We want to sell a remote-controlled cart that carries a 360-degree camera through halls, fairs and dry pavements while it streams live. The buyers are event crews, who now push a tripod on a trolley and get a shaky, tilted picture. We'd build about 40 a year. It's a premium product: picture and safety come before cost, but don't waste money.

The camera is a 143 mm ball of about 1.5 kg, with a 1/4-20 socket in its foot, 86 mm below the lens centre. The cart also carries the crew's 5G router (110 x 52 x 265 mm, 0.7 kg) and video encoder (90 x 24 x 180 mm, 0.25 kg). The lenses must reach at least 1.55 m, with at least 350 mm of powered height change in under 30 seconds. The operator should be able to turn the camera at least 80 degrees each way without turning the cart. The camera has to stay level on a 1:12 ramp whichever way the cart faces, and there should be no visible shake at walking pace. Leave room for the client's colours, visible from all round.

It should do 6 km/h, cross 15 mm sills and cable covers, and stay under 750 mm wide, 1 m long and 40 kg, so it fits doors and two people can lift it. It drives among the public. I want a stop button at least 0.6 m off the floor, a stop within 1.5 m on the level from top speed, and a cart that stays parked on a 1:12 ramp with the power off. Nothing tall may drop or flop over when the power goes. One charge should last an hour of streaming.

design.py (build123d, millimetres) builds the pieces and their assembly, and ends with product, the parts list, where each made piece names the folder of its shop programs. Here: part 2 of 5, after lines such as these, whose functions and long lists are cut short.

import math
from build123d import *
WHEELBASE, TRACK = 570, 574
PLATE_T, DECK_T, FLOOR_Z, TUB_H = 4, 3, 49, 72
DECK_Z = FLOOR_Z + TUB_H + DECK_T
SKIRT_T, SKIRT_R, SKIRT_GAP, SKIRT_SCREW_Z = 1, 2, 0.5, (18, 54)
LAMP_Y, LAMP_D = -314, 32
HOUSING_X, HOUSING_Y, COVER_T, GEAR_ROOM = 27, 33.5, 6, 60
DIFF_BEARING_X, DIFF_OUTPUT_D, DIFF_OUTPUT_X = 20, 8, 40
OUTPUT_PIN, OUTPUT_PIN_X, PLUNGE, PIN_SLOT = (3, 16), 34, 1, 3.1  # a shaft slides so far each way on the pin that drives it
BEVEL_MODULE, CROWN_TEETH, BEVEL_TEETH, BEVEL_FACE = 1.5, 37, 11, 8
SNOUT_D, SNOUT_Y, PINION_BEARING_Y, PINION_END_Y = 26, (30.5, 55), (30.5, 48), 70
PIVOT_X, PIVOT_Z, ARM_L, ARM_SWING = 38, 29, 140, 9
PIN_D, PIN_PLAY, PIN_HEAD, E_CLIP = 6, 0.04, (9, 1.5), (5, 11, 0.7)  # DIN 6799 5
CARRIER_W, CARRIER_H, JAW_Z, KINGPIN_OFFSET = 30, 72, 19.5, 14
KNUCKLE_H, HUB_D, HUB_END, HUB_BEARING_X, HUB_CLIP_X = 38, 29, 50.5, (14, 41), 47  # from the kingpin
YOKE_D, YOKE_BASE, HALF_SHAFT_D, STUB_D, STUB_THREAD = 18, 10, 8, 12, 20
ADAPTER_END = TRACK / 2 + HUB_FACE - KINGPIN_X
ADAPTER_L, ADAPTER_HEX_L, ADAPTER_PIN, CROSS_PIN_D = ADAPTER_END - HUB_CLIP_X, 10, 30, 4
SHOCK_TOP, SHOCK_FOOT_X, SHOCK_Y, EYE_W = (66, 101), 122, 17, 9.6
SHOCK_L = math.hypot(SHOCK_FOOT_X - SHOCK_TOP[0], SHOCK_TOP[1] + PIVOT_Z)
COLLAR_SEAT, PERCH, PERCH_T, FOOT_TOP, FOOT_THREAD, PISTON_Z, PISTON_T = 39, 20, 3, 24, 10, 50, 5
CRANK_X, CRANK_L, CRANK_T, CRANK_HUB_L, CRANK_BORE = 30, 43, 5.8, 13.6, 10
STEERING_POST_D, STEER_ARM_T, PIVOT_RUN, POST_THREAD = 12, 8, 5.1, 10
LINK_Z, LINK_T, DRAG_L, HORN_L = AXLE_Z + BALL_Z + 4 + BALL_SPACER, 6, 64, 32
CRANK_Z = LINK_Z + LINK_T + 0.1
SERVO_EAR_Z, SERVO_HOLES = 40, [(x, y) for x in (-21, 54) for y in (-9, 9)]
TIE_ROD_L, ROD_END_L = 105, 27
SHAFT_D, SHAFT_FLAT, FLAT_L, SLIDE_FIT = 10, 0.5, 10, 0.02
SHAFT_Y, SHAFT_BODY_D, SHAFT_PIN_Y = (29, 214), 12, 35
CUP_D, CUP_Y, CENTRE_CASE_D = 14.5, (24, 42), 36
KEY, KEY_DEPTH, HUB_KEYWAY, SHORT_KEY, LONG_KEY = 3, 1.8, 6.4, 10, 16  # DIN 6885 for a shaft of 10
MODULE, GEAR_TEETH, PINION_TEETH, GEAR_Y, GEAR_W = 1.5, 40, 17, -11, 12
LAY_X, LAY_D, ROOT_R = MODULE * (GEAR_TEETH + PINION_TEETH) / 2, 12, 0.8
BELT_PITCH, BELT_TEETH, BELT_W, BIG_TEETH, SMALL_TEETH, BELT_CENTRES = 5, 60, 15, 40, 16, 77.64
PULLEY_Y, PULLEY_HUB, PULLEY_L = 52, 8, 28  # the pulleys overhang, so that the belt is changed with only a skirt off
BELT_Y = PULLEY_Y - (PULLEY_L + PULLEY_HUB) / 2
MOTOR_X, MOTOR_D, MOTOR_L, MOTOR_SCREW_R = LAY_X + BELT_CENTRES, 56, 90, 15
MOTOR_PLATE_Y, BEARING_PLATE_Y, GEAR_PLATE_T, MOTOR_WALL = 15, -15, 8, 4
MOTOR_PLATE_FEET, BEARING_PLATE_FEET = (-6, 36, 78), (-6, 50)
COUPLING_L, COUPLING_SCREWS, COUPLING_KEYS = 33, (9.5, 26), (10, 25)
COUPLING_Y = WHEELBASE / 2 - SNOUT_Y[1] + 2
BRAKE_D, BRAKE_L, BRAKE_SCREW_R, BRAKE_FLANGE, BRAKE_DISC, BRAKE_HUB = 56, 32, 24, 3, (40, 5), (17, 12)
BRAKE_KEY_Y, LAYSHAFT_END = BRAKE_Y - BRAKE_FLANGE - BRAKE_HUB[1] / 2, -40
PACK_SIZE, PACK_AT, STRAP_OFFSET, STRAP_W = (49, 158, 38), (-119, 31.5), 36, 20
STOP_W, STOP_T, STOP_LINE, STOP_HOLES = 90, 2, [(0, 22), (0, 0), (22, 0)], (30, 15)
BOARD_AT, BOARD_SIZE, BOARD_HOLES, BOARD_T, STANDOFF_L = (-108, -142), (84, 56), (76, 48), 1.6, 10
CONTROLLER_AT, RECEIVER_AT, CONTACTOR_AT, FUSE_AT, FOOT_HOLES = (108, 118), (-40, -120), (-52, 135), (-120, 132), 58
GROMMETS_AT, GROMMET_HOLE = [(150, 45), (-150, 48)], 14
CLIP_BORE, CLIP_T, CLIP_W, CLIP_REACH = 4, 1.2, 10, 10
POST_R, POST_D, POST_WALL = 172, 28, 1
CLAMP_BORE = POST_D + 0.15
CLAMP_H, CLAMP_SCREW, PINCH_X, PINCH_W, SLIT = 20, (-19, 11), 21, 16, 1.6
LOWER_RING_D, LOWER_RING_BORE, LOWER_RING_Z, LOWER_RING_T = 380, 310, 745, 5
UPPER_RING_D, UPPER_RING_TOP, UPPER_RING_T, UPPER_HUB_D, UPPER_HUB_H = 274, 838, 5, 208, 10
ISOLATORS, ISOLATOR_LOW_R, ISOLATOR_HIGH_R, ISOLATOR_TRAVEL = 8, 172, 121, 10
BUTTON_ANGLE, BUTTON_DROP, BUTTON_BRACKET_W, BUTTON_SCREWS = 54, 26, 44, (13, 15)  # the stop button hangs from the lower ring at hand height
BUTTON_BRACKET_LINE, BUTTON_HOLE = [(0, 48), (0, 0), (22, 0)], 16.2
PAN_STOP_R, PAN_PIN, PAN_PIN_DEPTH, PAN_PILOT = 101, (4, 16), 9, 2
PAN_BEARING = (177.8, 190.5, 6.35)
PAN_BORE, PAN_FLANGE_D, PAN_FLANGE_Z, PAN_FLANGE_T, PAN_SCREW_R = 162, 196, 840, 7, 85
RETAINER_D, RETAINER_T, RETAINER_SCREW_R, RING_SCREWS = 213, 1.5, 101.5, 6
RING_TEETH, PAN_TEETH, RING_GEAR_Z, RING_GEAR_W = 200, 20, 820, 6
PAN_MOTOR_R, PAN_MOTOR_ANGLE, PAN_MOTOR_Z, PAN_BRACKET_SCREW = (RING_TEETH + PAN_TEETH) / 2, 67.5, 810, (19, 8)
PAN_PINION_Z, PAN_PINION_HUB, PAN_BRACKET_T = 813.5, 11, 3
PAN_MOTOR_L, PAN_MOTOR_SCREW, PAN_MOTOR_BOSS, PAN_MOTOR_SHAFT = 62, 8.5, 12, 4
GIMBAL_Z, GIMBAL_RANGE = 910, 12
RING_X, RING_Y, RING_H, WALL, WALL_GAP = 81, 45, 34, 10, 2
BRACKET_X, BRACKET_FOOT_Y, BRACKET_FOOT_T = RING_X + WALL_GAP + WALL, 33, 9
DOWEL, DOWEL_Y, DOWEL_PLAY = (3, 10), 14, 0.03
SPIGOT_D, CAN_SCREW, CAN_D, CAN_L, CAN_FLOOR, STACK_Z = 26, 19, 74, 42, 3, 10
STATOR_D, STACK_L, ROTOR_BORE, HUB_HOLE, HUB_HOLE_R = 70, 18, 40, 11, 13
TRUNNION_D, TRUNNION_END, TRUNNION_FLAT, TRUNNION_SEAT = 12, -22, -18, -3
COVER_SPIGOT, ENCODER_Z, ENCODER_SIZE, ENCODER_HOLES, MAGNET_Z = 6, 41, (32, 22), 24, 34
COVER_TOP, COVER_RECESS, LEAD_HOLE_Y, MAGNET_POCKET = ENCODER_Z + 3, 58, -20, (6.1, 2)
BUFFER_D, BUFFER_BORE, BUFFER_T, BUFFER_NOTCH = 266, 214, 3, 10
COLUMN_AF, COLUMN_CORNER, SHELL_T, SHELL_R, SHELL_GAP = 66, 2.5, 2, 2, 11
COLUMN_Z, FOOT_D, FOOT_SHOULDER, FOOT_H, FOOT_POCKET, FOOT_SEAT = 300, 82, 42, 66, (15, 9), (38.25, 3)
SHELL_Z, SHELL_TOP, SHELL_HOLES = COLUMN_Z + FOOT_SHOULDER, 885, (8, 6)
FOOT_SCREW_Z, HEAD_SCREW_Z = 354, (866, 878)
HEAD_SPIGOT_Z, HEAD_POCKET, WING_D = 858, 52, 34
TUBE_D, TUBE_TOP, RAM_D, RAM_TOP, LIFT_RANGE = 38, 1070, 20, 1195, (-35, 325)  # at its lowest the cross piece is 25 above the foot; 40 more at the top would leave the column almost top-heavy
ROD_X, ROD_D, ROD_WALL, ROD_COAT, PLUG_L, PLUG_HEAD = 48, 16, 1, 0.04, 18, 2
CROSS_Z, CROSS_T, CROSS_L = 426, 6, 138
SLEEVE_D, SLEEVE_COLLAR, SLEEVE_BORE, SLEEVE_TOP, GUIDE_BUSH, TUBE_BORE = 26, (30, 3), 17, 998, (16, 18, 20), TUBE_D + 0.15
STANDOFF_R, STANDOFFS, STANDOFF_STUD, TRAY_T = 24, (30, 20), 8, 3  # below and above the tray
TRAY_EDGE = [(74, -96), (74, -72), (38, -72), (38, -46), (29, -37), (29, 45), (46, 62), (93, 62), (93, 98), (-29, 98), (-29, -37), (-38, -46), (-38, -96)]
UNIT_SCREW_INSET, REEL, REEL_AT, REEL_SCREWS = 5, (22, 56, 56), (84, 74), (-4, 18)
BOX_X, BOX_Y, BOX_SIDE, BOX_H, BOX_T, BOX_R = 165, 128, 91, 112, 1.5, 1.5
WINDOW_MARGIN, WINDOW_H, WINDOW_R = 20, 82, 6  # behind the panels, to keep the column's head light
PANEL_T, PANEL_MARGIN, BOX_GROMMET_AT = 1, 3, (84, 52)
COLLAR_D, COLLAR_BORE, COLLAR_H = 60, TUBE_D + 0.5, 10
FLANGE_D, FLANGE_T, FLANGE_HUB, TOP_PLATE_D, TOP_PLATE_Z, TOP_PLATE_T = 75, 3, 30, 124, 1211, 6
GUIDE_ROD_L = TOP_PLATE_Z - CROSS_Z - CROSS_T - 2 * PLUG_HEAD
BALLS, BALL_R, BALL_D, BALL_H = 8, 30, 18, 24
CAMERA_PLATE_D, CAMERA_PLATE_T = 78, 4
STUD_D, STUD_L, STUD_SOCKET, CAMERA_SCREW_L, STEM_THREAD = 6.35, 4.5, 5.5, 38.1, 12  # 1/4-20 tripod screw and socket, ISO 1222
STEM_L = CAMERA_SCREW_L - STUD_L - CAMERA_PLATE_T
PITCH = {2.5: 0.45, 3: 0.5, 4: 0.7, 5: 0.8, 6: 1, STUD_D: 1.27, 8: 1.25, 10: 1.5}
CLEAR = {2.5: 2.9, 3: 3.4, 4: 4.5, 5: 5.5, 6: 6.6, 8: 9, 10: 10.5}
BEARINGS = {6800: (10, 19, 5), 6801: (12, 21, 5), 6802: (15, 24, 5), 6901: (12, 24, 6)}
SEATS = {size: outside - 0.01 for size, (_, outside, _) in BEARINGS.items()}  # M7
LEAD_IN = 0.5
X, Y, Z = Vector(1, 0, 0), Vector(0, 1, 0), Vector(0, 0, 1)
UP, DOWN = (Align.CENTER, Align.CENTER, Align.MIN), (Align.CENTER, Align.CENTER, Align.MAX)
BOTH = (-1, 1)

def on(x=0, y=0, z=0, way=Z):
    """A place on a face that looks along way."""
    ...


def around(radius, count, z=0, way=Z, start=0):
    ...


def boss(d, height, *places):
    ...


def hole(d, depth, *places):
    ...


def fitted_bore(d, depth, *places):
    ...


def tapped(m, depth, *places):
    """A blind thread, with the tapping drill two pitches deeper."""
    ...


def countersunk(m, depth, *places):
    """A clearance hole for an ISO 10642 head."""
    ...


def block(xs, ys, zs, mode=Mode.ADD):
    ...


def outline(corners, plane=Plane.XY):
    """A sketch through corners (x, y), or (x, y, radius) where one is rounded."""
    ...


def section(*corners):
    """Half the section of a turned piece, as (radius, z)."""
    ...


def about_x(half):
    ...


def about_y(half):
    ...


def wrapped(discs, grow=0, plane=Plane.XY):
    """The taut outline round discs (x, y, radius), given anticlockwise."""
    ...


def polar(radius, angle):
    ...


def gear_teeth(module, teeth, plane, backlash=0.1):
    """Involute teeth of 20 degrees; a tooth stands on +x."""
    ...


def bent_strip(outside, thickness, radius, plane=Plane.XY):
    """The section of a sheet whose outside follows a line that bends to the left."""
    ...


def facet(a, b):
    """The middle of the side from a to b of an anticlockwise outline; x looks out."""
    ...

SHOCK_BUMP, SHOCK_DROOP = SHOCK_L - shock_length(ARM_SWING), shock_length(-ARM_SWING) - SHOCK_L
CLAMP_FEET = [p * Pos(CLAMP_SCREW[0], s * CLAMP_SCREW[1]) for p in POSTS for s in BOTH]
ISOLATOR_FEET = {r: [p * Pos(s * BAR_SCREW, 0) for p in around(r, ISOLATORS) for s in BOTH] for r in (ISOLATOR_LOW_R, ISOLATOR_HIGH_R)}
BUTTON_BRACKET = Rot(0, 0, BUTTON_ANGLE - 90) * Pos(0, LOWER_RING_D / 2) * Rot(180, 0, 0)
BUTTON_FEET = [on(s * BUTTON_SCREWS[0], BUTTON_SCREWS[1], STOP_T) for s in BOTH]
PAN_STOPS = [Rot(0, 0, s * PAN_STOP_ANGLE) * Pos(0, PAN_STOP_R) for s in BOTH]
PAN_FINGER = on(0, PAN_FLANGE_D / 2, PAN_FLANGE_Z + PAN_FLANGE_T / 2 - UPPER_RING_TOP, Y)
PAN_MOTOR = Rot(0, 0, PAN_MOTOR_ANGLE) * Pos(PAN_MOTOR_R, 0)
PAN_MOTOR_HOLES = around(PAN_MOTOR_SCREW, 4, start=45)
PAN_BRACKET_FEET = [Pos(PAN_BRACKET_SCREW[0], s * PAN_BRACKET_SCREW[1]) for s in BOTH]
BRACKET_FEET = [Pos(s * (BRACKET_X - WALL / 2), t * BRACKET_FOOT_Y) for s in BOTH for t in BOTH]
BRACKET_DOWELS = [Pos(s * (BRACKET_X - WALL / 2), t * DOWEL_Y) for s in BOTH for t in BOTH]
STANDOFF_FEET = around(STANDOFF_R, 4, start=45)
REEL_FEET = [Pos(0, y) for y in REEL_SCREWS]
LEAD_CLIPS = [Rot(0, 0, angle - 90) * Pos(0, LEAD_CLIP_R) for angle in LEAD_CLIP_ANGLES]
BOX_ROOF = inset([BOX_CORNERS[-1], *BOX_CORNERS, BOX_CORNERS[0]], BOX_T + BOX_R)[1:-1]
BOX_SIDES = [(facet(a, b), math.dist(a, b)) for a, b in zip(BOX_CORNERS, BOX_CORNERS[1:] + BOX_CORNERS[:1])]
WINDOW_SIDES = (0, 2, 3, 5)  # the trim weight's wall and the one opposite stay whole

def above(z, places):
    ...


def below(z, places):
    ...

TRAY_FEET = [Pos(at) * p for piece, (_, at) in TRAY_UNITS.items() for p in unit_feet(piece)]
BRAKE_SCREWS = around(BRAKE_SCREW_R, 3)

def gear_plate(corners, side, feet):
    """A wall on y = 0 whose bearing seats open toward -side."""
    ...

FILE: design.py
def make_bearing_plate():
    floor = -TUB_H / 2
    with BuildPart() as plate:
        gear_plate([(-17, floor), (LAY_X + 15, floor), (LAY_X + 33, 0, 10), (LAY_X - 8, 30, 12), (-17, 15, 12)], -1, BEARING_PLATE_FEET)
        hole(3, GEAR_PLATE_T, *[on(LAY_X, -GEAR_PLATE_T, 0, -Y) * p for p in BRAKE_SCREWS])  # tapped M3 for the brake
    return plate.part


def flat(radius, z, length=FLAT_L):
    """A flat on +x for a set screw."""
    block((radius - SHAFT_FLAT, radius + 1), (-radius, radius), (z - length / 2, z + length / 2), Mode.SUBTRACT)


def key_seat(z):
    """The floor of a keyway, which lies opposite the flats."""
    return Location(Plane((KEY_DEPTH - SHAFT_D / 2, 0, z), x_dir=Z, z_dir=-X))


def keyway(seat, length):
    with BuildSketch(Plane(seat)) as slot:
        SlotOverall(length, KEY)
    extrude(slot.sketch, KEY, mode=Mode.SUBTRACT)


def hub_keyway(length):
    block((-HUB_KEYWAY, 0), (-KEY / 2, KEY / 2), (0, length), Mode.SUBTRACT)


SHAFT_FLAT_Y, SHAFT_KEY_Y = COUPLING_Y - COUPLING_SCREWS[1], COUPLING_Y - COUPLING_KEYS[1]
LAYSHAFT_FLAT = PULLEY_Y - PULLEY_HUB / 2


def make_centre_shaft():
    r, journal, (start, end) = SHAFT_BODY_D / 2, (SHAFT_D - SLIDE_FIT) / 2, SHAFT_Y
    neck, shoulder = CUP_Y[1] + 3, COUPLING_Y - COUPLING_L
    with BuildPart() as shaft:  # from a cup of the centre differential to an axle's coupling
        inner = [(0, start), (journal - LEAD_IN, start), (journal, start + LEAD_IN), (journal, neck), (r, neck + 1)]
        outer = [(r, shoulder), (journal, shoulder), (journal, end - LEAD_IN), (journal - LEAD_IN, end), (0, end)]
        revolve(section(*inner, *outer), Axis.Z)
        hole(OUTPUT_PIN[0], SHAFT_D, on(SHAFT_D / 2, 0, SHAFT_PIN_Y, X))
        flat(SHAFT_D / 2, SHAFT_FLAT_Y)
        keyway(key_seat(SHAFT_KEY_Y), SHORT_KEY)
    return shaft.part


def make_layshaft():
    r, journal, ends = LAY_D / 2, (SHAFT_D - SLIDE_FIT) / 2, (LAYSHAFT_END, PULLEY_Y)
    with BuildPart() as shaft:
        start = [(0, ends[0]), (journal - 0.5, ends[0]), (journal, ends[0] + 0.5), (journal, BEARING_PLATE_Y), (r, BEARING_PLATE_Y)]
        end = [(r, MOTOR_PLATE_Y), (journal, MOTOR_PLATE_Y), (journal, ends[1] - 0.5), (journal - 0.5, ends[1]), (0, ends[1])]
        revolve(section(*start, *end), Axis.Z)
        extrude(gear_teeth(MODULE, PINION_TEETH, Plane.XY.offset(GEAR_Y - 1)), GEAR_W + 2, dir=Z)
        fillet([e for e in shaft.edges().filter_by(GeomType.CIRCLE) if e.is_closed and BEARING_PLATE_Y + 1 < e.arc_center.Z < MOTOR_PLATE_Y - 1], ROOT_R)
        flat(SHAFT_D / 2, LAYSHAFT_FLAT)
        keyway(key_seat(BELT_Y), LONG_KEY)
        keyway(key_seat(BRAKE_KEY_Y), SHORT_KEY)
    return shaft.part


def make_coupling():
    with BuildPart() as coupling:
        bore = SHAFT_D / 2
        revolve(section((bore, 0), (7.5, 0), (7.5, 3), (9, 3), (9.5, 3.5), (9.5, COUPLING_L - 0.5), (9, COUPLING_L), (bore, COUPLING_L)), Axis.Z)
        hub_keyway(COUPLING_L)
        hole(5, 9.5, *[on(9.5, 0, z, X) for z in COUPLING_SCREWS])  # tapped M5
    return coupling.part


# ---------------------------------------------------------------- cage

def make_post():
    with BuildPart() as post:
        with BuildSketch():
            Circle(POST_D / 2)
            Circle(POST_D / 2 - POST_WALL, mode=Mode.SUBTRACT)
        extrude(amount=LOWER_RING_Z - DECK_Z)
    return post.part


def make_post_clamp():
    (x, y), half, tip = CLAMP_SCREW, PINCH_W / 2, PINCH_X + 5.5
    with BuildPart() as clamp:
        extrude(wrapped([(0, 0, POST_D / 2 + 3.5), (x, y, 5.5), (x, -y, 5.5)]), CLAMP_H)
        extrude(outline(about_x([(0, half), (tip, half, 2)])), CLAMP_H)
        fillet([e for e in clamp.edges().filter_by(Axis.Z) if 10 < e.center().X < 20], 5.5)
        fitted_bore(CLAMP_BORE, CLAMP_H, on(z=CLAMP_H), on(way=-Z))
        hole(CLEAR[5], CLAMP_H, *[on(x, s * y, CLAMP_H) for s in BOTH])
        block((0, tip), (-SLIT / 2, SLIT / 2), (0, CLAMP_H), Mode.SUBTRACT)
        hole(4, PINCH_W, on(PINCH_X + 1, half, CLAMP_H / 2, Y))  # tapped M4 beyond the slit
        hole(CLEAR[4], half, on(PINCH_X + 1, half, CLAMP_H / 2, Y))
    return clamp.part


def make_lower_ring():
    with BuildPart() as ring:
        boss(LOWER_RING_D, LOWER_RING_T, on())
        hole(LOWER_RING_BORE, LOWER_RING_T, on(z=LOWER_RING_T))
        hole(5, LOWER_RING_T, *above(LOWER_RING_T, CLAMP_FEET))  # tapped M5
        hole(4, LOWER_RING_T + STOP_T, *[BUTTON_BRACKET * p for p in BUTTON_FEET])  # tapped M4
        countersunk(4, LOWER_RING_T, *below(0, ISOLATOR_FEET[ISOLATOR_LOW_R]))
    return ring.part


BUTTON_SEAT = on(0, 0, BUTTON_DROP, -Y)


def make_stop_bracket():
    with BuildPart() as bracket:
        extrude(bent_strip(BUTTON_BRACKET_LINE, STOP_T, SKIRT_R, Plane.YZ), BUTTON_BRACKET_W / 2, both=True)
        hole(CLEAR[4], STOP_T, *BUTTON_FEET)
        hole(BUTTON_HOLE, STOP_T, BUTTON_SEAT)
    return bracket.part


def make_upper_ring():
    r, hub, (_, seat, width) = UPPER_RING_D / 2, UPPER_HUB_D / 2, PAN_BEARING
    with BuildPart() as ring:
        bore = [(seat / 2 - 2, -UPPER_HUB_H), (seat / 2 - 2, -width), (seat / 2, -width), (seat / 2, -0.4), (seat / 2 + 0.4, 0)]
        revolve(section(*bore, (r - 1, 0), (r, -1), (r, -UPPER_RING_T), (hub, -UPPER_RING_T), (hub, -UPPER_HUB_H)), Axis.Z)
        countersunk(4, UPPER_RING_T, *ISOLATOR_FEET[ISOLATOR_HIGH_R], *[PAN_MOTOR * p for p in PAN_BRACKET_FEET])
        hole(3, UPPER_HUB_H, *around(RETAINER_SCREW_R, RING_SCREWS, start=15))  # tapped M3
        hole(PAN_PIN[0], UPPER_HUB_H, *PAN_STOPS)
    return ring.part


# ---------------------------------------------------------------- pan

def make_bearing_retainer():
    with BuildPart() as retainer:
        boss(RETAINER_D, RETAINER_T, on())
        hole(PAN_BEARING[1] - 4, RETAINER_T, on(z=RETAINER_T))
        hole(CLEAR[3], RETAINER_T, *around(RETAINER_SCREW_R, RING_SCREWS, RETAINER_T, start=15))
        hole(CLEAR[4], RETAINER_T, *above(RETAINER_T, PAN_STOPS))
    return retainer.part


def make_pan_ring():
    seat, bore, flange = PAN_BEARING[0] / 2, PAN_BORE / 2, PAN_FLANGE_D / 2
    low, top, end = PAN_FLANGE_Z - UPPER_RING_TOP, PAN_FLANGE_Z + PAN_FLANGE_T - UPPER_RING_TOP, -PAN_BEARING[2] - PAN_PILOT
    with BuildPart() as ring:
        spigot = [(bore, end), (seat - 0.5, end), (seat, end + 0.5), (seat, 0), (seat + 2, 0), (seat + 2, low)]
        revolve(section(*spigot, (flange, low), (flange, top), (bore, top)), Axis.Z)
        tapped(3, 10, *around(PAN_SCREW_R, RING_SCREWS, end, -Z))
        hole(4, PAN_FLANGE_T + low, *above(top, BRACKET_FEET))  # tapped M4
        hole(DOWEL[0], DOWEL[1] / 2 + 1, *above(top, BRACKET_DOWELS))
        hole(PAN_PIN[0], PAN_PIN_DEPTH, PAN_FINGER)
    return ring.part


def make_ring_gear():
    height = UPPER_RING_TOP - PAN_BEARING[2] - RING_GEAR_Z
    with BuildPart() as gear:
        extrude(gear_teeth(1, RING_TEETH, Plane.XY), RING_GEAR_W, dir=Z)
        boss(PAN_BEARING[0] + 4, height, on())  # clamps the bearing's inner ring
        hole(PAN_BORE, height, on(z=height))
        hole(PAN_BEARING[0] + 0.05, PAN_PILOT + 0.2, on(z=height))  # centres it on the pan ring's spigot
        hole(CLEAR[3], height, *around(PAN_SCREW_R, RING_SCREWS, height))
    return gear.part


def make_pan_pinion():
    hub = RING_GEAR_Z - 0.5 - PAN_PINION_Z
    with BuildPart() as pinion:
        boss(PAN_PINION_HUB, hub, on())
        extrude(gear_teeth(1, PAN_TEETH, Plane.XY.offset(hub)), RING_GEAR_W + 1, dir=Z)
        hole(PAN_MOTOR_SHAFT, hub + RING_GEAR_W + 1, on(way=-Z))
        hole(3, PAN_PINION_HUB / 2, on(PAN_PINION_HUB / 2, 0, hub / 2, X))  # tapped M3
    return pinion.part


def make_pan_bracket():
    height, x = UPPER_RING_TOP - UPPER_RING_T - PAN_MOTOR_Z, PAN_BRACKET_SCREW[0]
    with BuildPart() as bracket:
        extrude(outline(about_x([(-10, 13, 8), (x + 5, 13, 3)])), height)
        block((-10, x - 5), (-13, 13), (PAN_BRACKET_T, height), Mode.SUBTRACT)
        hole(PAN_MOTOR_BOSS + 0.1, PAN_BRACKET_T, on(z=PAN_BRACKET_T))
        hole(CLEAR[2.5], PAN_BRACKET_T, *above(PAN_BRACKET_T, PAN_MOTOR_HOLES))
        tapped(4, 9, *above(height, PAN_BRACKET_FEET))
    return bracket.part


# ---------------------------------------------------------------- gimbal

def drive_seat(place):
    """The bore and two threads in a wall that take a motor can."""
    hole(SPIGOT_D, WALL, place)
    hole(4, WALL, *[place * Pos(s * CAN_SCREW, 0) for s in BOTH])


def trunnion_seat(place, top):
    """The bore that takes a rotor hub's journal, and the thread for its set screw."""
    hole(TRUNNION_D, WALL + 6, place)
    centre = (place * Pos(0, 0, -WALL / 2)).position
    hole(4, top, on(centre.X, centre.Y, top))


def make_roll_bracket():
    floor = PAN_FLANGE_Z + PAN_FLANGE_T - GIMBAL_Z
    toe = floor + BRACKET_FOOT_T
    with BuildPart() as bracket:
        side = [(BRACKET_FOOT_Y + 6, floor), (BRACKET_FOOT_Y + 6, toe), (26, toe, 3.5), (26, 18, 14)]
        extrude(outline(about_y(side), Plane.YZ), -WALL)
        extrude(outline(about_y([(19, floor + 8, 5), (19, -20, 5)]), Plane.YZ), -WALL, mode=Mode.SUBTRACT)
        drive_seat(on(way=X))
        hole(CLEAR[4], BRACKET_FOOT_T, *[on(-WALL / 2, s * BRACKET_FOOT_Y, toe) for s in BOTH])
        hole(DOWEL[0] + DOWEL_PLAY, DOWEL[1] / 2 + 1, *[on(-WALL / 2, s * DOWEL_Y, floor, -Z) for s in BOTH])
    return bracket.part


def make_roll_ring():
    with BuildPart() as ring:
        extrude(outline(about_y([(38, -RING_Y, 8), (RING_X, -18, 8), (RING_X, 18, 8), (38, RING_Y, 8)])), RING_H / 2, both=True)
        x, y = RING_X - WALL, RING_Y - WALL
        extrude(outline(about_y([(42, -y, 8), (x, -17, 8), (x, 17, 8), (42, y, 8)])), RING_H / 2, both=True, mode=Mode.SUBTRACT)
        for s in BOTH:
            drive_seat(on(0, s * RING_Y, 0, Y * s))
            trunnion_seat(on(s * RING_X, way=X * s), RING_H / 2)
    return ring.part


def make_motor_can():
    r, stator, seat, pilot = CAN_D / 2, STATOR_D / 2 + 0.025, SEATS[6801] / 2, SPIGOT_D / 2 - 0.015
    low, lip = TRUNNION_SEAT - BEARINGS[6801][2], BEARINGS[6801][1] / 2 - 1.5
    with BuildPart() as can:
        spigot = [(seat, low), (lip, low), (lip, -WALL), (pilot - 0.5, -WALL), (pilot, 0.5 - WALL), (pilot, 0)]
        inside = [(stator + 0.5, CAN_L), (stator, CAN_L - 0.5), (stator, STACK_Z), (stator - 1.5, STACK_Z), (stator - 1.5, CAN_FLOOR), (seat + 0.4, CAN_FLOOR), (seat, CAN_FLOOR - 0.4)]
        revolve(section(*spigot, (r - 1, 0), (r, 1), (r, CAN_L), *inside), Axis.Z)
        countersunk(4, CAN_FLOOR, *around(CAN_SCREW, 2, CAN_FLOOR))
        hole(CLEAR[3], 4, *around(r, 2, CAN_L - COVER_SPIGOT / 2 - 0.5, X))
    return can.part


def make_motor_cover():
    r, spigot, low, top = CAN_D / 2, STATOR_D / 2 - 0.01, CAN_L - COVER_SPIGOT - 1, COVER_TOP
    with BuildPart() as cover:
        revolve(section((0, ENCODER_Z), (COVER_RECESS / 2, ENCODER_Z), (COVER_RECESS / 2, low), (spigot - 0.5, low), (spigot, low + 0.5), (spigot, CAN_L), (r, CAN_L), (r, top - 0.5), (r - 0.5, top), (0, top)), Axis.Z)
        hole(2.5, 3, *around(ENCODER_HOLES / 2, 2, top))  # tapped M2.5 for the encoder board
        hole(GROMMET_HOLE, 3, on(0, LEAD_HOLE_Y, top))
        hole(3, 7, *around(spigot, 2, CAN_L - COVER_SPIGOT / 2 - 0.5, X))  # tapped M3
    return cover.part


def make_rotor_hub():
    drum, low, high, nose = ROTOR_BORE / 2 - 0.015, STACK_Z - 2, STACK_Z + STACK_L + 2, MAGNET_Z + 2
    r = (TRUNNION_D - SLIDE_FIT) / 2
    with BuildPart() as hub:
        journal = [(0, TRUNNION_END), (r - 0.5, TRUNNION_END), (r, TRUNNION_END + 0.5), (r, TRUNNION_SEAT), (7.3, TRUNNION_SEAT)]
        seat = [(7.3, low - 2), (drum + 1.5, low - 2), (drum + 1.5, low), (drum, low), (drum, high - 0.5), (drum - 0.5, high)]
        revolve(section(*journal, *seat, (5, high), (5, nose), (0, nose)), Axis.Z)
        hole(*MAGNET_POCKET, on(z=nose))
        hole(HUB_HOLE, high - low + 2, *around(HUB_HOLE_R, 6, high))
        flat(TRUNNION_D / 2, TRUNNION_FLAT)
    return hub.part


def make_gimbal_buffer():
    screws = [*ISOLATOR_FEET[ISOLATOR_HIGH_R], *[PAN_MOTOR * p for p in PAN_BRACKET_FEET]]
    with BuildPart() as buffer:  # the sign box meets it if the column is pushed past its range
        with BuildSketch():
            Circle(BUFFER_D / 2)
            Circle(BUFFER_BORE / 2, mode=Mode.SUBTRACT)
            with Locations(*[p * Pos(math.copysign(BUFFER_NOTCH / 2, p.position.length - ISOLATOR_HIGH_R), 0) for p in screws]):
                SlotCenterToCenter(BUFFER_NOTCH, BUFFER_NOTCH, mode=Mode.SUBTRACT)
        extrude(amount=BUFFER_T)
    return buffer.part


def make_encoder_board():
    with BuildPart() as board:
        with BuildSketch():
            RectangleRounded(*ENCODER_SIZE, 2)
            with GridLocations(ENCODER_HOLES, 0, 2, 1):
                Circle(1.35, mode=Mode.SUBTRACT)
        extrude(amount=BOARD_T)
    return board.part


# ---------------------------------------------------------------- column and lift

SHELL_FRONT = COLUMN_AF / 2 + SHELL_T
SHELL_FACE = 2 * SHELL_FRONT / math.sqrt(3)
SHELL_EDGE = (SHELL_FACE / 2 + (SHELL_FRONT - SHELL_GAP - 1) / math.sqrt(3), -SHELL_GAP - 1)
SHELL_LINE = [(-SHELL_EDGE[0], SHELL_EDGE[1]), (-SHELL_FACE / 2, -SHELL_FRONT), (SHELL_FACE / 2, -SHELL_FRONT), SHELL_EDGE]
SHELL_FACETS = [facet(a, b) for a, b in zip(SHELL_LINE, SHELL_LINE[1:])]
SHELL_FACE_HOLES = [COLUMN_Z + 80 + 60 * k for k in range(8)]
FOOT_SCREWS = [f * on(0, 0, FOOT_SCREW_Z, X) for f in SHELL_FACETS]
HEAD_SCREWS = [SHELL_FACETS[1] * on(0, 0, z, X) for z in HEAD_SCREW_Z]


def column_hexagon(z):
    with BuildSketch(Plane.XY.offset(z)) as hexagon:
        RegularPolygon(COLUMN_AF / 2, 6, major_radius=False)
        fillet(hexagon.vertices(), COLUMN_CORNER)
    return hexagon.sketch


def shell_threads(screws, base):
    tapped(4, 10, *[Pos(0, 0, -base) * Rot(0, 0, turn) * p * Pos(0, 0, -SHELL_T) for turn in (0, 180) for p in screws])


def make_column_head():
    top, low = RING_H / 2, HEAD_SPIGOT_Z - GIMBAL_Z
    with BuildPart() as head:
        extrude(column_hexagon(low), top - low)
        with BuildSketch(Plane.XY.offset(-top)):
            SlotCenterToCenter(2 * ROD_X, WING_D)
        extrude(amount=RING_H)
        fillet([e for e in head.edges().filter_by(Axis.Z) if abs(abs(e.center().Y) - WING_D / 2) < 0.01 and abs(e.center().X) < ROD_X - 1], 8)
        hole(HEAD_POCKET, -top - low, on(z=low, way=-Z))
        fitted_bore(TUBE_BORE, RING_H, on(z=-top, way=-Z))
        fitted_bore(SLEEVE_D, top - low, *[on(s * ROD_X, 0, top) for s in BOTH])
        for s in BOTH:
            trunnion_seat(on(0, s * COLUMN_AF / 2, 0, Y * s), top)
        shell_threads(HEAD_SCREWS, GIMBAL_Z)
        tapped(4, STANDOFF_STUD + 2, *above(top, STANDOFF_FEET))
    return head.part


def make_column_foot():
    with BuildPart() as foot:  # counterweight: the column is bottom-heavy over the whole lift, and hangs upright without power
        boss(FOOT_D, FOOT_SHOULDER, on())
        extrude(column_hexagon(FOOT_SHOULDER), FOOT_H - FOOT_SHOULDER)
        hole(CLEAR[8], FOOT_H, on(z=FOOT_H))
        hole(*FOOT_POCKET, on(way=-Z))
        hole(*FOOT_SEAT, on(z=FOOT_H))
        shell_threads(FOOT_SCREWS, COLUMN_Z)
    return foot.part


def make_column_shell():
    with BuildPart() as shell:
        extrude(bent_strip(SHELL_LINE, SHELL_T, SHELL_R), SHELL_TOP - SHELL_Z)
        hole(CLEAR[4], SHELL_T, *above(-SHELL_Z, FOOT_SCREWS + HEAD_SCREWS))
        for k, side in enumerate(SHELL_FACETS):
            hole(SHELL_HOLES[k != 1], SHELL_T, *[side * on(0, 0, z - SHELL_Z, X) for z in SHELL_FACE_HOLES])
    return shell.part


def make_guide_sleeve():
    r, (collar, height), top = SLEEVE_D / 2, SLEEVE_COLLAR, SLEEVE_TOP - GIMBAL_Z + RING_H / 2
    with BuildPart() as sleeve:
        spigot = [(0, 0), (r - SLIDE_FIT - 0.5, 0), (r - SLIDE_FIT, 1), (r - SLIDE_FIT, RING_H)]
        revolve(section(*spigot, (collar / 2, RING_H), (collar / 2, RING_H + height), (r, RING_H + height), (r, top - 1), (r - 1, top), (0, top)), Axis.Z)
        hole(SLEEVE_BORE, top, on(z=top))
        fitted_bore(*GUIDE_BUSH[1:], on(z=top), on(way=-Z))
    return sleeve.part


def make_guide_rod():
    return make_ring(ROD_D - 2 * ROD_WALL, ROD_D - ROD_COAT, GUIDE_ROD_L)


def make_rod_plug():
    r, head = ROD_D / 2 - ROD_WALL - 0.1, ROD_D / 2 - 0.1
    with BuildPart() as plug:  # bonded into each end of a guide rod
        revolve(section((0, -PLUG_L), (r - 0.5, -PLUG_L), (r, 0.5 - PLUG_L), (r, 0), (head, 0), (head, PLUG_HEAD), (0, PLUG_HEAD)), Axis.Z)
        hole(6, PLUG_L + PLUG_HEAD, on(z=PLUG_HEAD))  # tapped M6
    return plug.part


def make_cross_piece():
    with BuildPart() as cross:
        with BuildSketch() as plan:
            SlotOverall(CROSS_L, 19)
            Circle(TUBE_D / 2 + 9)
            fillet([v for v in plan.vertices() if abs(v.X) < 30 and abs(v.Y) > 1], 4)
            Circle(TUBE_D / 2 + 1, mode=Mode.SUBTRACT)
        extrude(amount=CROSS_T)
        countersunk(6, CROSS_T, *around(ROD_X, 2, way=-Z))
    return cross.part


def make_tray():
    with BuildPart() as tray:  # holds the inertial sensor fast to the column's head
        extrude(outline([(*corner, 3) for corner in TRAY_EDGE]), TRAY_T)
        hole(TUBE_D + 1, TRAY_T, on(z=TRAY_T))
        hole(CLEAR[4], TRAY_T, *above(TRAY_T, STANDOFF_FEET))
        hole(CLEAR[3], TRAY_T, *above(TRAY_T, TRAY_FEET + [Pos(REEL_AT) * p for p in REEL_FEET]))
    return tray.part


def make_sign_box():
    with BuildPart() as box:  # also the gimbal's end stop: its walls land on the buffer
        extrude(outline(BOX_ROOF), -BOX_T)
        bend = BOX_T + BOX_R
        for side, length in BOX_SIDES:  # six walls, folded down from the top
            wall = bent_strip([(0, -BOX_H), (0, 0), (-bend - 1, 0)], BOX_T, BOX_R, Plane.XZ)
            extrude(side * wall, length / 2 - bend, both=True)
        for side, length in (BOX_SIDES[k] for k in WINDOW_SIDES):
            with BuildSketch(Plane(side * on(0, 0, -BOX_H / 2, X))):
                RectangleRounded(length - 2 * WINDOW_MARGIN, WINDOW_H, WINDOW_R)
            extrude(amount=-BOX_T, mode=Mode.SUBTRACT)
        hole(TUBE_D + 1, BOX_T, on())
        hole(SLEEVE_D + 0.4, BOX_T, *around(ROD_X, 2))
        hole(CLEAR[4], BOX_T, *STANDOFF_FEET)
        hole(GROMMET_HOLE, BOX_T, on(*BOX_GROMMET_AT))
    return box.part


def sign_panel(length):
    with BuildPart() as panel:
        Box(length - 2 * PANEL_MARGIN, BOX_H - 2 * PANEL_MARGIN, PANEL_T, align=UP)
    return panel.part


def make_long_panel():
    return sign_panel(BOX_SIDES[2][1])


def make_short_panel():
    return sign_panel(BOX_SIDES[0][1])

def make_collar():
    r, bore = COLLAR_D / 2, COLLAR_BORE / 2
    with BuildPart() as collar:  # clamps the sign box's top on the four standoffs
        revolve(section((bore, 0), (r, 0), (r, COLLAR_H - 1), (r - 1, COLLAR_H), (bore, COLLAR_H)), Axis.Z)
        countersunk(4, COLLAR_H, *above(COLLAR_H, STANDOFF_FEET))
    return collar.part


def make_ram_flange():
    r, height = FLANGE_D / 2, TOP_PLATE_Z - RAM_TOP
    with BuildPart() as flange:
        revolve(section((0, 0), (r - 1, 0), (r, 1), (r, FLANGE_T), (FLANGE_HUB / 2, FLANGE_T), (FLANGE_HUB / 2, height), (0, height)), Axis.Z)
        hole(CLEAR[8], height, on(z=height))
    return flange.part


def make_top_plate():
    with BuildPart() as plate:
        boss(TOP_PLATE_D, TOP_PLATE_T, on())
        countersunk(8, TOP_PLATE_T, on(z=TOP_PLATE_T))
        countersunk(6, TOP_PLATE_T, *around(ROD_X, 2, TOP_PLATE_T))
        hole(3, TOP_PLATE_T, *around(BALL_R, BALLS, TOP_PLATE_T, start=22.5))  # tapped M3
        hole(4, TOP_PLATE_T, *[p * Pos(0, 0, TOP_PLATE_T) for p in LEAD_CLIPS])  # tapped M4
    return plate.part


def make_camera_plate():
    with BuildPart() as plate:
        boss(CAMERA_PLATE_D, CAMERA_PLATE_T, on())
        hole(CLEAR[6], CAMERA_PLATE_T, on(z=CAMERA_PLATE_T))
        countersunk(3, CAMERA_PLATE_T, *around(BALL_R, BALLS, CAMERA_PLATE_T, start=22.5))
    return plate.part


def make_camera_stem():
    with BuildPart() as stem:  # the camera seats on its top
        revolve(section((0, 0), (15, 0), (15, 4), (11, 8), (11, STEM_L), (0, STEM_L)), Axis.Z)
        hole(STUD_D, STEM_L, on(z=STEM_L))  # tapped 1/4-20
        hole(CLEAR[6], STEM_L - STEM_THREAD, on(way=-Z))
    return stem.part


# ---------------------------------------------------------------- bought: standard parts

def socket(across, depth, z):
    extrude(Pos(0, 0, z) * hexagon(across), -depth, mode=Mode.SUBTRACT)


def hexagon(across):
    with BuildSketch() as sketch:
        RegularPolygon(across / 2, 6, major_radius=False)
    return sketch.sketch


def shank(m, length):
    return [(0, -length), (0.39 * m, -length), (m / 2, 0.11 * m - length)]


def make_cap_screw(m, length):
    r = {3: 5.5, 4: 7, 5: 8.5, STUD_D: 9.5, 8: 13}[m] / 2
    with BuildPart() as screw:  # ISO 4762
        revolve(section(*shank(m, length), (m / 2, 0), (r, 0), (r, 0.9 * m), (r - 0.1 * m, m), (0, m)), Axis.Z)
        socket({3: 2.5, 4: 3, 5: 4, STUD_D: 4.76, 8: 6}[m], 0.55 * m, m)
    return screw.part


def make_button_screw(m, length):
    r, top = 0.95 * m, 0.55 * m
    with BuildPart() as screw:  # ISO 7380
        revolve(section(*shank(m, length), (m / 2, 0), (r, 0), (r, 0.15 * top), (0.72 * r, 0.72 * top, 0.5 * m), (0.42 * r, top), (0, top)), Axis.Z)
        socket({3: 2, 4: 2.5, 5: 3}[m], 0.6 * top, top)
    return screw.part


def make_flat_screw(m, length):
    with BuildPart() as screw:  # ISO 10642
        revolve(section(*shank(m, length), (m / 2, -0.62 * m), (1.12 * m, 0), (0, 0)), Axis.Z)
        socket({3: 2, 4: 2.5, 6: 4, 8: 5}[m], 0.44 * m, 0)
    return screw.part


def make_pan_screw(m, length, head, height):
    with BuildPart() as screw:  # cross recess
        revolve(section(*shank(m, length), (m / 2, 0), (head / 2, 0), (head / 2, height, 0.5 * height), (0, height)), Axis.Z)
        with Locations((0, 0, height)), PolarLocations(0, 2, angular_range=180):
            Box(head / 2, 0.6, height / 2, align=DOWN, mode=Mode.SUBTRACT)
    return screw.part


def make_hexagon_screw(m, length):
    with BuildPart() as screw:  # ISO 4017
        revolve(section(*shank(m, length), (m / 2, 0), (0, 0)), Axis.Z)
        extrude(hexagon(1.75 * m), 0.7 * m)
    return screw.part


def make_set_screw(m, length):
    with BuildPart() as screw:  # ISO 4026
        revolve(section(*shank(m, length), (m / 2, 0), (0, 0)), Axis.Z)
        socket(m / 2, 0.4 * length, 0)
    return screw.part


def make_shoulder_screw(d, length, m, thread, neck):
    with BuildPart() as screw:
        waist, top = (m - 1.4 * PITCH[m]) / 2, length + (d + 3) / 2
        revolve(section(*shank(m, thread), (m / 2, -neck), (waist, -neck), (waist, 0), (d / 2, 0), (d / 2, length), (d / 2 + 2, length), (d / 2 + 2, top), (0, top)), Axis.Z)
        socket(d / 2, 2, top)
    return screw.part


def make_nut(m, across, height, collar=0):
    with BuildPart() as nut:
        extrude(hexagon(across), height)
        if collar:  # nylon insert
            boss(0.93 * across, collar, on(z=height))
        hole(m, height + collar, on(z=height + collar))
    return nut.part


def make_ring(bore, outside, length):
    with BuildPart() as ring:
        boss(outside, length, on())
        hole(bore, length, on(z=length))
    return ring.part


def make_spring_pin(d, length):
    r, bore, taper = d / 2, 0.3 * d, 0.2 * d
    with BuildPart() as pin:  # ISO 8752, as it lies in its hole
        revolve(section((bore, 0), (0.4 * d, 0), (r, -taper), (r, taper - length), (0.4 * d, -length), (bore, -length)), Axis.Z)
        block((-0.06 * d, 0.06 * d), (-r, 0), (-length, 0), Mode.SUBTRACT)
    return pin.part


def make_hinge_pin(grip):
    r, (head, height), (groove, _, clip) = (PIN_D - PIN_PLAY) / 2, PIN_HEAD, E_CLIP
    near, far = -grip - 0.3, -grip - 0.35 - clip
    with BuildPart() as pin:
        tail = [(0, far - 1.5), (r - 0.5, far - 1.5), (r, far - 1), (r, far), (groove / 2, far), (groove / 2, near), (r, near)]
        revolve(section(*tail, (r, 0), (head / 2, 0), (head / 2, height - 0.3), (head / 2 - 0.3, height), (0, height)), Axis.Z)
    return pin.part


def make_e_clip():
    groove, outside, thickness = E_CLIP
    with BuildPart() as clip:  # open toward -x
        boss(outside, thickness, on())
        hole(groove, thickness, on(z=thickness))
        block((-outside, 0), (-2.1, 2.1), (0, thickness), Mode.SUBTRACT)
    return clip.part


def make_key(length):
    with BuildPart() as key:  # DIN 6885 A
        with BuildSketch():
            SlotOverall(length, KEY)
        extrude(amount=KEY)
        chamfer([edge for face in key.faces().filter_by(Axis.Z) for edge in face.edges()], 0.2)
    return key.part


def race(bore, outside):
    return bore + 0.32 * (outside - bore)


def make_inner_ring(bore, outside, width):
    return make_ring(bore, race(bore, outside), width)


def make_outer_ring(bore, outside, width):
    with BuildPart() as ring:  # with its balls and seals
        inner, lip = race(bore, outside) / 2 + 0.05, (outside - 0.3 * (outside - bore)) / 2
        revolve(section((inner, 0.3), (lip, 0.3), (lip, 0), (outside / 2, 0), (outside / 2, width), (lip, width), (lip, width - 0.3), (inner, width - 0.3)), Axis.Z)
    return ring.part


def make_circlip():
    with BuildPart() as clip:  # DIN 472 24 x 1.2
        with BuildSketch():
            Circle(12.6)
            with Locations((0, -0.5)):
                Circle(10.5, mode=Mode.SUBTRACT)
            with Locations((-4.4, -9.7), (4.4, -9.7)):
                Circle(1.9)
                Circle(1, mode=Mode.SUBTRACT)
            Rectangle(5.2, 13, align=(Align.CENTER, Align.MAX), mode=Mode.SUBTRACT)
        extrude(amount=1.2)
    return clip.part


def make_standoff(m, across, length):
    with BuildPart() as standoff:
        extrude(hexagon(across), length)
        hole(m, length, on(z=length))
    return standoff.part


def make_stud_standoff(length):
    with BuildPart() as standoff:
        extrude(hexagon(7), length)
        boss(4, STANDOFF_STUD, on(way=-Z))
        hole(4, STANDOFF_STUD + 3, on(z=length))
    return standoff.part


def make_dowel():
    with BuildPart() as dowel:  # ISO 2338
        boss(*DOWEL, on())
        chamfer(dowel.edges().filter_by(GeomType.CIRCLE), 0.3)
    return dowel.part


CLIP_LEAD = Pos(-CLIP_REACH, 0, CLIP_T + CLIP_BORE / 2)


def make_lead_clip():
    with BuildPart() as clip:  # its screw is on the z axis, and the lead runs along y
        block((-CLIP_REACH, CLIP_W / 2), (-CLIP_W / 2, CLIP_W / 2), (0, 2 * CLIP_T))
        boss(CLIP_BORE + 2 * CLIP_T, CLIP_W, CLIP_LEAD * on(0, -CLIP_W / 2, 0, Y))
        hole(CLIP_BORE, CLIP_W, CLIP_LEAD * on(0, CLIP_W / 2, 0, Y))
        hole(CLEAR[4], 2 * CLIP_T, on(z=2 * CLIP_T))
    return clip.part


def make_rod_end():
    with BuildPart() as eye:
        Cylinder(8, 6)
        boss(9, ROD_END_L - 7, on(-ROD_END_L, way=X))
        block((-8, -6), (-5, 5), (3, 5), Mode.SUBTRACT)
        block((-8, -6), (-5, 5), (-5, -3), Mode.SUBTRACT)
        hole(5, 11, on(-ROD_END_L, way=-X))
        Sphere(5.585, mode=Mode.SUBTRACT)
    return eye.part


def make_rod_end_ball():
    with BuildPart() as ball:
        Sphere(5.555)
        Box(12, 12, 8, mode=Mode.INTERSECT)
        hole(5, 8, on(z=4))
    return ball.part


def make_tie_rod():
    with BuildPart() as rod:
        boss(5, TIE_ROD_L, on(way=-Z))
    return rod.part


# ---------------------------------------------------------------- bought: driveline

def bevel_teeth(teeth, mate, heel):
    """Straight teeth that taper to the origin; heel is half of one tooth's outline (across, above the pitch cone) at its outer end."""
    radius, height = BEVEL_MODULE * teeth / 2, BEVEL_MODULE * mate / 2
    cone = math.hypot(radius, height)
    ends = []
    for f in (1, 1 - BEVEL_FACE / cone):
        plane = Plane((f * radius, 0, -f * height), x_dir=Y, z_dir=(-radius, 0, height))
        ends.append(outline([(f * u, -f * v) for u, v in about_y(heel)], plane))
    with BuildPart() as tooth:
        loft(ends, ruled=True)
    with PolarLocations(0, teeth):
        add(tooth.part)


def bevel_cone(teeth, mate, below):
    """Heel and toe of the cone that lies so far under the pitch cone, as (radius, z)."""
    radius, height = BEVEL_MODULE * teeth / 2, BEVEL_MODULE * mate / 2
    cone = math.hypot(radius, height)
    heel = (radius - below * height / cone, -height - below * radius / cone)
    return heel, tuple(v * (1 - BEVEL_FACE / cone) for v in heel)


def make_differential():
    heel, toe = bevel_cone(CROWN_TEETH, BEVEL_TEETH, 2)
    x, end = DIFF_BEARING_X, DIFF_BEARING_X + BEARINGS[6802][2] + 0.5
    with BuildPart() as case:  # crown wheel and gear case, about z
        journal = [(DIFF_OUTPUT_D / 2 + 0.03, end), (7.5, end), (7.5, x), (8.8, x), (8.8, x - 2)]
        back = [(r, -z) for r, z in journal[::-1]]
        revolve(section(*journal, (14, x - 2), (17, x - 6), (17, toe[1]), toe, heel, (heel[0], -14), (17, -14), (14, 2 - x), *back), Axis.Z)
        bevel_teeth(CROWN_TEETH, BEVEL_TEETH, [(1.75, -2.3), (0.45, 1.1)])
    return case.part


PINION_KEY = Rot(0, 0, 90) * key_seat(COUPLING_Y - WHEELBASE / 2 - COUPLING_KEYS[0])


def make_bevel_pinion():
    heel, toe = bevel_cone(BEVEL_TEETH, CROWN_TEETH, 1.6)
    with BuildPart() as pinion:  # its shank points along -z
        stem = [(6.3, heel[1]), (6.3, -PINION_BEARING_Y[0]), (SHAFT_D / 2, -PINION_BEARING_Y[0]), (SHAFT_D / 2, -PINION_END_Y), (0, -PINION_END_Y)]
        revolve(section((0, toe[1]), toe, heel, *stem), Axis.Z)
        bevel_teeth(BEVEL_TEETH, CROWN_TEETH, [(0.95, -2), (1.05, -0.5), (0.85, 0.3), (0.3, 1.3)])
        screw = COUPLING_Y - WHEELBASE / 2 - COUPLING_SCREWS[0]
        block((-5, 5), (SHAFT_D / 2 - SHAFT_FLAT, 6), (screw - 5, screw + 5), Mode.SUBTRACT)
        keyway(PINION_KEY, SHORT_KEY)
    return pinion.part


def make_differential_output():
    with BuildPart() as output:
        boss(DIFF_OUTPUT_D, DIFF_OUTPUT_X - 2, on(2, way=X))
        hole(OUTPUT_PIN[0], DIFF_OUTPUT_D, on(OUTPUT_PIN_X, 0, DIFF_OUTPUT_D / 2))
    return output.part


def make_centre_differential():
    bore, r, side = DIFF_OUTPUT_D / 2 + 0.03, CENTRE_CASE_D / 2, MOTOR_PLATE_Y
    end = side + BEARINGS[6802][2] + 0.5
    with BuildPart() as case:  # spur gear and gear case, about z
        extrude(gear_teeth(MODULE, GEAR_TEETH, Plane.XY.offset(GEAR_Y)), GEAR_W, dir=Z)
        revolve(section(*about_x([(0, end), (7, end), (7.5, end - 0.5), (7.5, side), (8.8, side), (8.8, side - 1), (r - 1, side - 1), (r, side - 2)])), Axis.Z)
        hole(2 * bore, 2 * end, on(z=end))
    return case.part


def make_centre_output():
    floor, end = CUP_Y
    with BuildPart() as output:  # a slotted cup, in which a centre shaft's pin slides
        boss(DIFF_OUTPUT_D, floor - 1, on(z=1))
        boss(CUP_D, end - floor, on(z=floor))
        fitted_bore(SHAFT_D + 0.05, end - SHAFT_Y[0] + 2 * PLUNGE, on(z=end))
        block((-CUP_D, CUP_D), (-PIN_SLOT / 2, PIN_SLOT / 2), (SHAFT_PIN_Y - PIN_SLOT / 2 - 2 * PLUNGE, end), Mode.SUBTRACT)
    return output.part


def make_brake():
    r, room, (hub, _), gap = BRAKE_D / 2, BRAKE_DISC[0] / 2 + 0.5, BRAKE_HUB, BRAKE_FLANGE + BRAKE_DISC[1] + 0.2
    with BuildPart() as brake:  # flange, armature and coil, drawn released; the flange lies on z = 0
        inside = [(hub / 2 + 0.5, BRAKE_L), (hub / 2 + 0.5, gap), (room, gap), (room, BRAKE_FLANGE), (hub / 2 + 0.5, BRAKE_FLANGE), (hub / 2 + 0.5, 0)]
        revolve(section((r, 0), (r, BRAKE_L - 0.5), (r - 0.5, BRAKE_L), *inside), Axis.Z)
        hole(3.2, BRAKE_L, *above(BRAKE_L, BRAKE_SCREWS))
    return brake.part


def make_brake_disc():
    with BuildPart() as disc:
        boss(*BRAKE_DISC, on(z=0.1))
        boss(*BRAKE_HUB, on())
        fitted_bore(SHAFT_D, BRAKE_HUB[1], on(way=-Z))
        hub_keyway(BRAKE_HUB[1])
    return disc.part


def yoke(x, toward, pins):
    """A universal joint's fork whose centre lies at x on the shaft, open toward that end, with its eyes along pins."""
    base = x - toward * YOKE_BASE
    boss(YOKE_D, 3, on(base, way=X * -toward))
    for s in BOTH:
        eye = Plane(X * x + pins * (s * 5.8), x_dir=X * toward, z_dir=pins * s)
        extrude(wrapped([(0, 0, 3.2), (-YOKE_BASE, 0, 2.8)], plane=eye), 2.6)
        hole(4.06, 2.6, Location(eye.offset(2.6)))


def make_inner_yoke():
    with BuildPart() as fork:
        yoke(0, 1, Z)
        end = HOUSING_X + 1 - PIVOT_X - KINGPIN_OFFSET
        boss(16, -end - YOKE_BASE, on(end, way=X))
        hole(DIFF_OUTPUT_D + 0.05, -end - YOKE_BASE, on(end, way=-X))
        with BuildSketch():  # the slot takes up the axle's tolerances
            with Locations((OUTPUT_PIN_X - PIVOT_X - KINGPIN_OFFSET, 0)):
                SlotCenterToCenter(2 * PLUNGE, PIN_SLOT)
        extrude(amount=8, both=True, mode=Mode.SUBTRACT)
    return fork.part


def make_cross():
    with BuildPart() as cross:
        Box(6, 7, 7)
        boss(4, 16.8, on(0, -8.4, 0, Y))
        boss(4, 16.8, on(z=-8.4))
    return cross.part


def make_half_shaft():
    with BuildPart() as shaft:
        yoke(0, -1, Y)
        yoke(ARM_L, 1, Y)
        boss(HALF_SHAFT_D, ARM_L - 2 * YOKE_BASE, on(YOKE_BASE, way=X))
    return shaft.part


def make_stub_axle():
    with BuildPart() as axle:
        yoke(0, -1, Z)
        boss(15.5, HUB_BEARING_X[0] - YOKE_BASE, on(YOKE_BASE, way=X))
        boss(STUB_D, ADAPTER_END - 1 - YOKE_BASE, on(YOKE_BASE, way=X))
        boss(10, STUB_THREAD, on(ADAPTER_END - 1, way=X))
        hole(CROSS_PIN_D, STUB_D, on(HUB_CLIP_X + ADAPTER_PIN, 0, STUB_D / 2))
    return axle.part


def make_damper():
    with BuildPart() as body:  # hangs from its eye
        cap = [(0, -8), (5, -8), (10, -12), (10, -22), (8.5, -22)]
        collar = [(8.5, 5 - COLLAR_SEAT), (12.5, 5 - COLLAR_SEAT), (12.5, -COLLAR_SEAT), (9, -COLLAR_SEAT), (9, -COLLAR_SEAT - 3), (8.5, -COLLAR_SEAT - 3)]
        low, high = -PISTON_Z - PISTON_T - SHOCK_DROOP, SHOCK_BUMP - PISTON_Z
        oil = [(2.53, -84), (2.53, low), (6.5, low), (6.5, high), (0, high)]
        revolve(section(*cap, *collar, (8.5, -78), (6, -84), *oil), Axis.Z)
        extrude(wrapped([(0, 0, 6), (0, -7, 4)], plane=Plane.XZ), EYE_W / 2, both=True)
        hole(PIN_D + 0.1, EYE_W, on(0, EYE_W / 2, 0, Y))
    return body.part


DAMPER_ROD_END = SHOCK_L - FOOT_TOP + 8


def make_damper_rod():
    with BuildPart() as rod:
        boss(12.9, PISTON_T, on(z=-PISTON_Z, way=-Z))
        boss(5, DAMPER_ROD_END - PISTON_Z, on(z=-PISTON_Z, way=-Z))
    return rod.part


def make_drive_motor():
    r = MOTOR_D / 2
    with BuildPart() as motor:  # its face lies on z = 0, the can behind it
        fins = [corner for z in range(-14, -70, -7) for corner in ((r, z), (r - 2, z), (r - 2, z - 3), (r, z - 3))]
        revolve(section((4.05, 0), (r - 1, 0), (r, -1), *fins, (r, 3 - MOTOR_L), (r - 3, -MOTOR_L), (0, -MOTOR_L), (0, -80), (4.05, -80)), Axis.Z)
        hole(4, 9, *around(MOTOR_SCREW_R, 2, start=90))
    return motor.part


MOTOR_SHAFT_L = PULLEY_Y - MOTOR_PLATE_Y


def make_motor_shaft():
    with BuildPart() as shaft:
        boss(8, MOTOR_SHAFT_L + 79.9, on(z=-79.9))
        flat(4, MOTOR_SHAFT_L - 7, 14)
    return shaft.part


def pulley(teeth, bore, hub, flange, screw, phase):
    """An HTD 5M pulley for a 15 mm belt; phase turns the first groove from the set screw."""
    r = teeth * BELT_PITCH / math.tau - 0.57
    with BuildPart() as wheel:
        boss(2 * r, PULLEY_L - PULLEY_HUB, on(z=PULLEY_HUB))
        groove = outline([(r + 0.3, 1.9), (r - 2.16, 1.5, 1.3), (r - 2.16, -1.5, 1.3), (r + 0.3, -1.9)])
        extrude([Pos(0, 0, PULLEY_HUB) * Rot(0, 0, phase + k * 360 / teeth) * groove.face() for k in range(teeth)], PULLEY_L, dir=Z, mode=Mode.SUBTRACT)
        boss(flange, 1.5, on(z=PULLEY_HUB), on(z=PULLEY_L - 1.5))
        boss(hub, PULLEY_HUB, on())
        hole(bore, PULLEY_L, on(z=PULLEY_L))
        if bore == SHAFT_D:
            hub_keyway(PULLEY_L)
        hole(screw, hub / 2, on(hub / 2, 0, PULLEY_HUB / 2, X))
    return wheel.part


LAY_TURN = 90 / PINION_TEETH  # brings a tooth gap round to the centre differential's gear


def make_large_pulley():
    return pulley(BIG_TEETH, SHAFT_D, 28, 68, 5, LAY_TURN)


def make_small_pulley():
    return pulley(SMALL_TEETH, 8, 17, 28, 4, 0)


def belt_point(s, h):
    """The point s along the belt from the far side of the large pulley, and h outside its pitch line."""
    big, small = (n * BELT_PITCH / math.tau for n in (BIG_TEETH, SMALL_TEETH))
    lean = math.asin((big - small) / BELT_CENTRES)
    side, s = math.copysign(1, s), abs(s)
    wrap, run = big * (math.pi / 2 + lean), BELT_CENTRES * math.cos(lean)
    if s < wrap:
        x, y = polar(big + h, math.pi - s / big)
    elif s < wrap + run:
        x, y = (big + h) * math.sin(lean) + (s - wrap) * math.cos(lean), (big + h) * math.cos(lean) - (s - wrap) * math.sin(lean)
    else:
        x, y = polar(small + h, math.pi / 2 - lean - (s - wrap - run) / small)
        x += BELT_CENTRES
    return x, side * y


def make_belt():
    tooth = [(-1.7, 0), (-1.3, 0.97), (-0.55, 1.9), (0.55, 1.9), (1.3, 0.97), (1.7, 0)]
    half = BELT_TEETH * BELT_PITCH / 2
    inside = [belt_point((k * BELT_PITCH + u + half) % (2 * half) - half, -0.55 - depth) for k in range(BELT_TEETH) for u, depth in tooth]
    with BuildPart() as belt:
        extrude(wrapped([(0, 0, BIG_TEETH * BELT_PITCH / math.tau), (BELT_CENTRES, 0, SMALL_TEETH * BELT_PITCH / math.tau)], 1.2), BELT_W / 2, both=True)
        extrude(outline(inside), BELT_W, both=True, mode=Mode.SUBTRACT)
    return belt.part


def make_servo():
    with BuildPart() as servo:  # stands on z = 0, its output on the z axis
        extrude(outline(about_x([(-16.5, 15, 3), (49.5, 15, 3)])), 54)
        extrude(outline(about_x([(-25.5, 14, 2), (58.5, 14, 2)]), Plane.XY.offset(SERVO_EAR_Z)), 4)
        boss(18, 3, on(z=54))
        hole(8.1, 12, on(z=57))
        hole(CLEAR[4], 4, *[on(*p, SERVO_EAR_Z + 4) for p in SERVO_HOLES])
    return servo.part


HORN_TOP = CRANK_Z + CRANK_T - FLOOR_Z


def make_servo_output():
    with BuildPart() as output:
        boss(8, HORN_TOP - 1.5 - 45.1, on(z=45.1))
        hole(4, 9, on(z=HORN_TOP - 1.5))
    return output.part


def make_servo_horn():
    with BuildPart() as horn:
        extrude(wrapped([(0, 0, 10), (-HORN_L, 0, 6)]), CRANK_T)
        hole(8, CRANK_T - 1.5, on(way=-Z))  # 15-tooth spline
        hole(CLEAR[4], CRANK_T, on(z=CRANK_T))
        hole(PIVOT_RUN, CRANK_T, on(-HORN_L, 0, CRANK_T))
    return horn.part


# ---------------------------------------------------------------- bought: electrics

def case(length, width, height, radius):
    with BuildSketch() as plan:
        RectangleRounded(length, width, radius)
    extrude(plan.sketch, height)


def make_case(length, width, height, radius=3):
    with BuildPart() as unit:
        case(length, width, height, radius)
    return unit.part


def make_speed_controller():
    with BuildPart() as unit:
        case(70, 56, 26, 4)
        with Locations((0, 0, 26)), GridLocations(0, 6, 1, 8):
            Box(60, 2.5, 8, align=UP)
        block((-20, 20), (-20, 20), (34, 44))  # fan
        hole(37, 6, on(z=44))
        boss(16, 6, on(z=38))
    return unit.part


def make_contactor():
    with BuildPart() as unit:
        extrude(wrapped([(-FOOT_HOLES / 2, 0, 6), (0, -19, 2), (FOOT_HOLES / 2, 0, 6), (0, 19, 2)]), 4)
        boss(40, 48, on())
        boss(8, 10, *around(10, 2, 48, start=90))
        hole(CLEAR[4], 4, *around(FOOT_HOLES / 2, 2, 4))
    return unit.part


def make_fuse_holder():
    with BuildPart() as unit:
        case(FOOT_HOLES + 12, 22, 4, 4)
        case(FOOT_HOLES - 12, 22, 22, 2)
        hole(CLEAR[4], 4, *around(FOOT_HOLES / 2, 2, 4))
    return unit.part


def make_pack_strap():
    x, top, low = PACK_SIZE[0] / 2, PACK_SIZE[2], -PLATE_T
    with BuildPart() as strap:
        extrude(outline(about_y([(x + 1.5, low - 1.5, 1.5), (x + 1.5, top + 1.5, 1.5)]), Plane.XZ), STRAP_W / 2, both=True)
        block((-x, x), (-STRAP_W, STRAP_W), (low, top), Mode.SUBTRACT)
    return strap.part


def make_panel_unit(d, bezel, depth):
    with BuildPart() as unit:  # its bezel lies on z = 0
        revolve(section((0, -depth), (d / 2, -depth), (d / 2, 0), (bezel / 2, 0), (bezel / 2, 0.8), (bezel / 2 - 1.2, 2), (0.36 * d, 2), (0.36 * d, 1), (0, 1)), Axis.Z)
    return unit.part


def make_stop_button():
    with BuildPart() as button:
        revolve(section((0, -28), (8, -28), (8, 0), (10, 0), (10, 5), (6.5, 5), (6.5, 13), (15, 13, 1.5), (15, 27, 7), (0, 27)), Axis.Z)
    return button.part


def make_grommet(panel):
    r, bore = GROMMET_HOLE / 2, 5
    with BuildPart() as grommet:
        revolve(section((bore, -panel - 1.5), (r + 0.2, -panel - 1.5), (r + 0.9, -panel), (r, -panel), (r, 0), (r + 2.5, 0), (r + 2.5, 2, 1), (bore, 2)), Axis.Z)
    return grommet.part


def make_lamp():
    with BuildPart() as lamp:
        revolve(section((0, 0), (LAMP_D / 2, 0), (LAMP_D / 2, 9, 3), (0, 9)), Axis.Z)
    return lamp.part
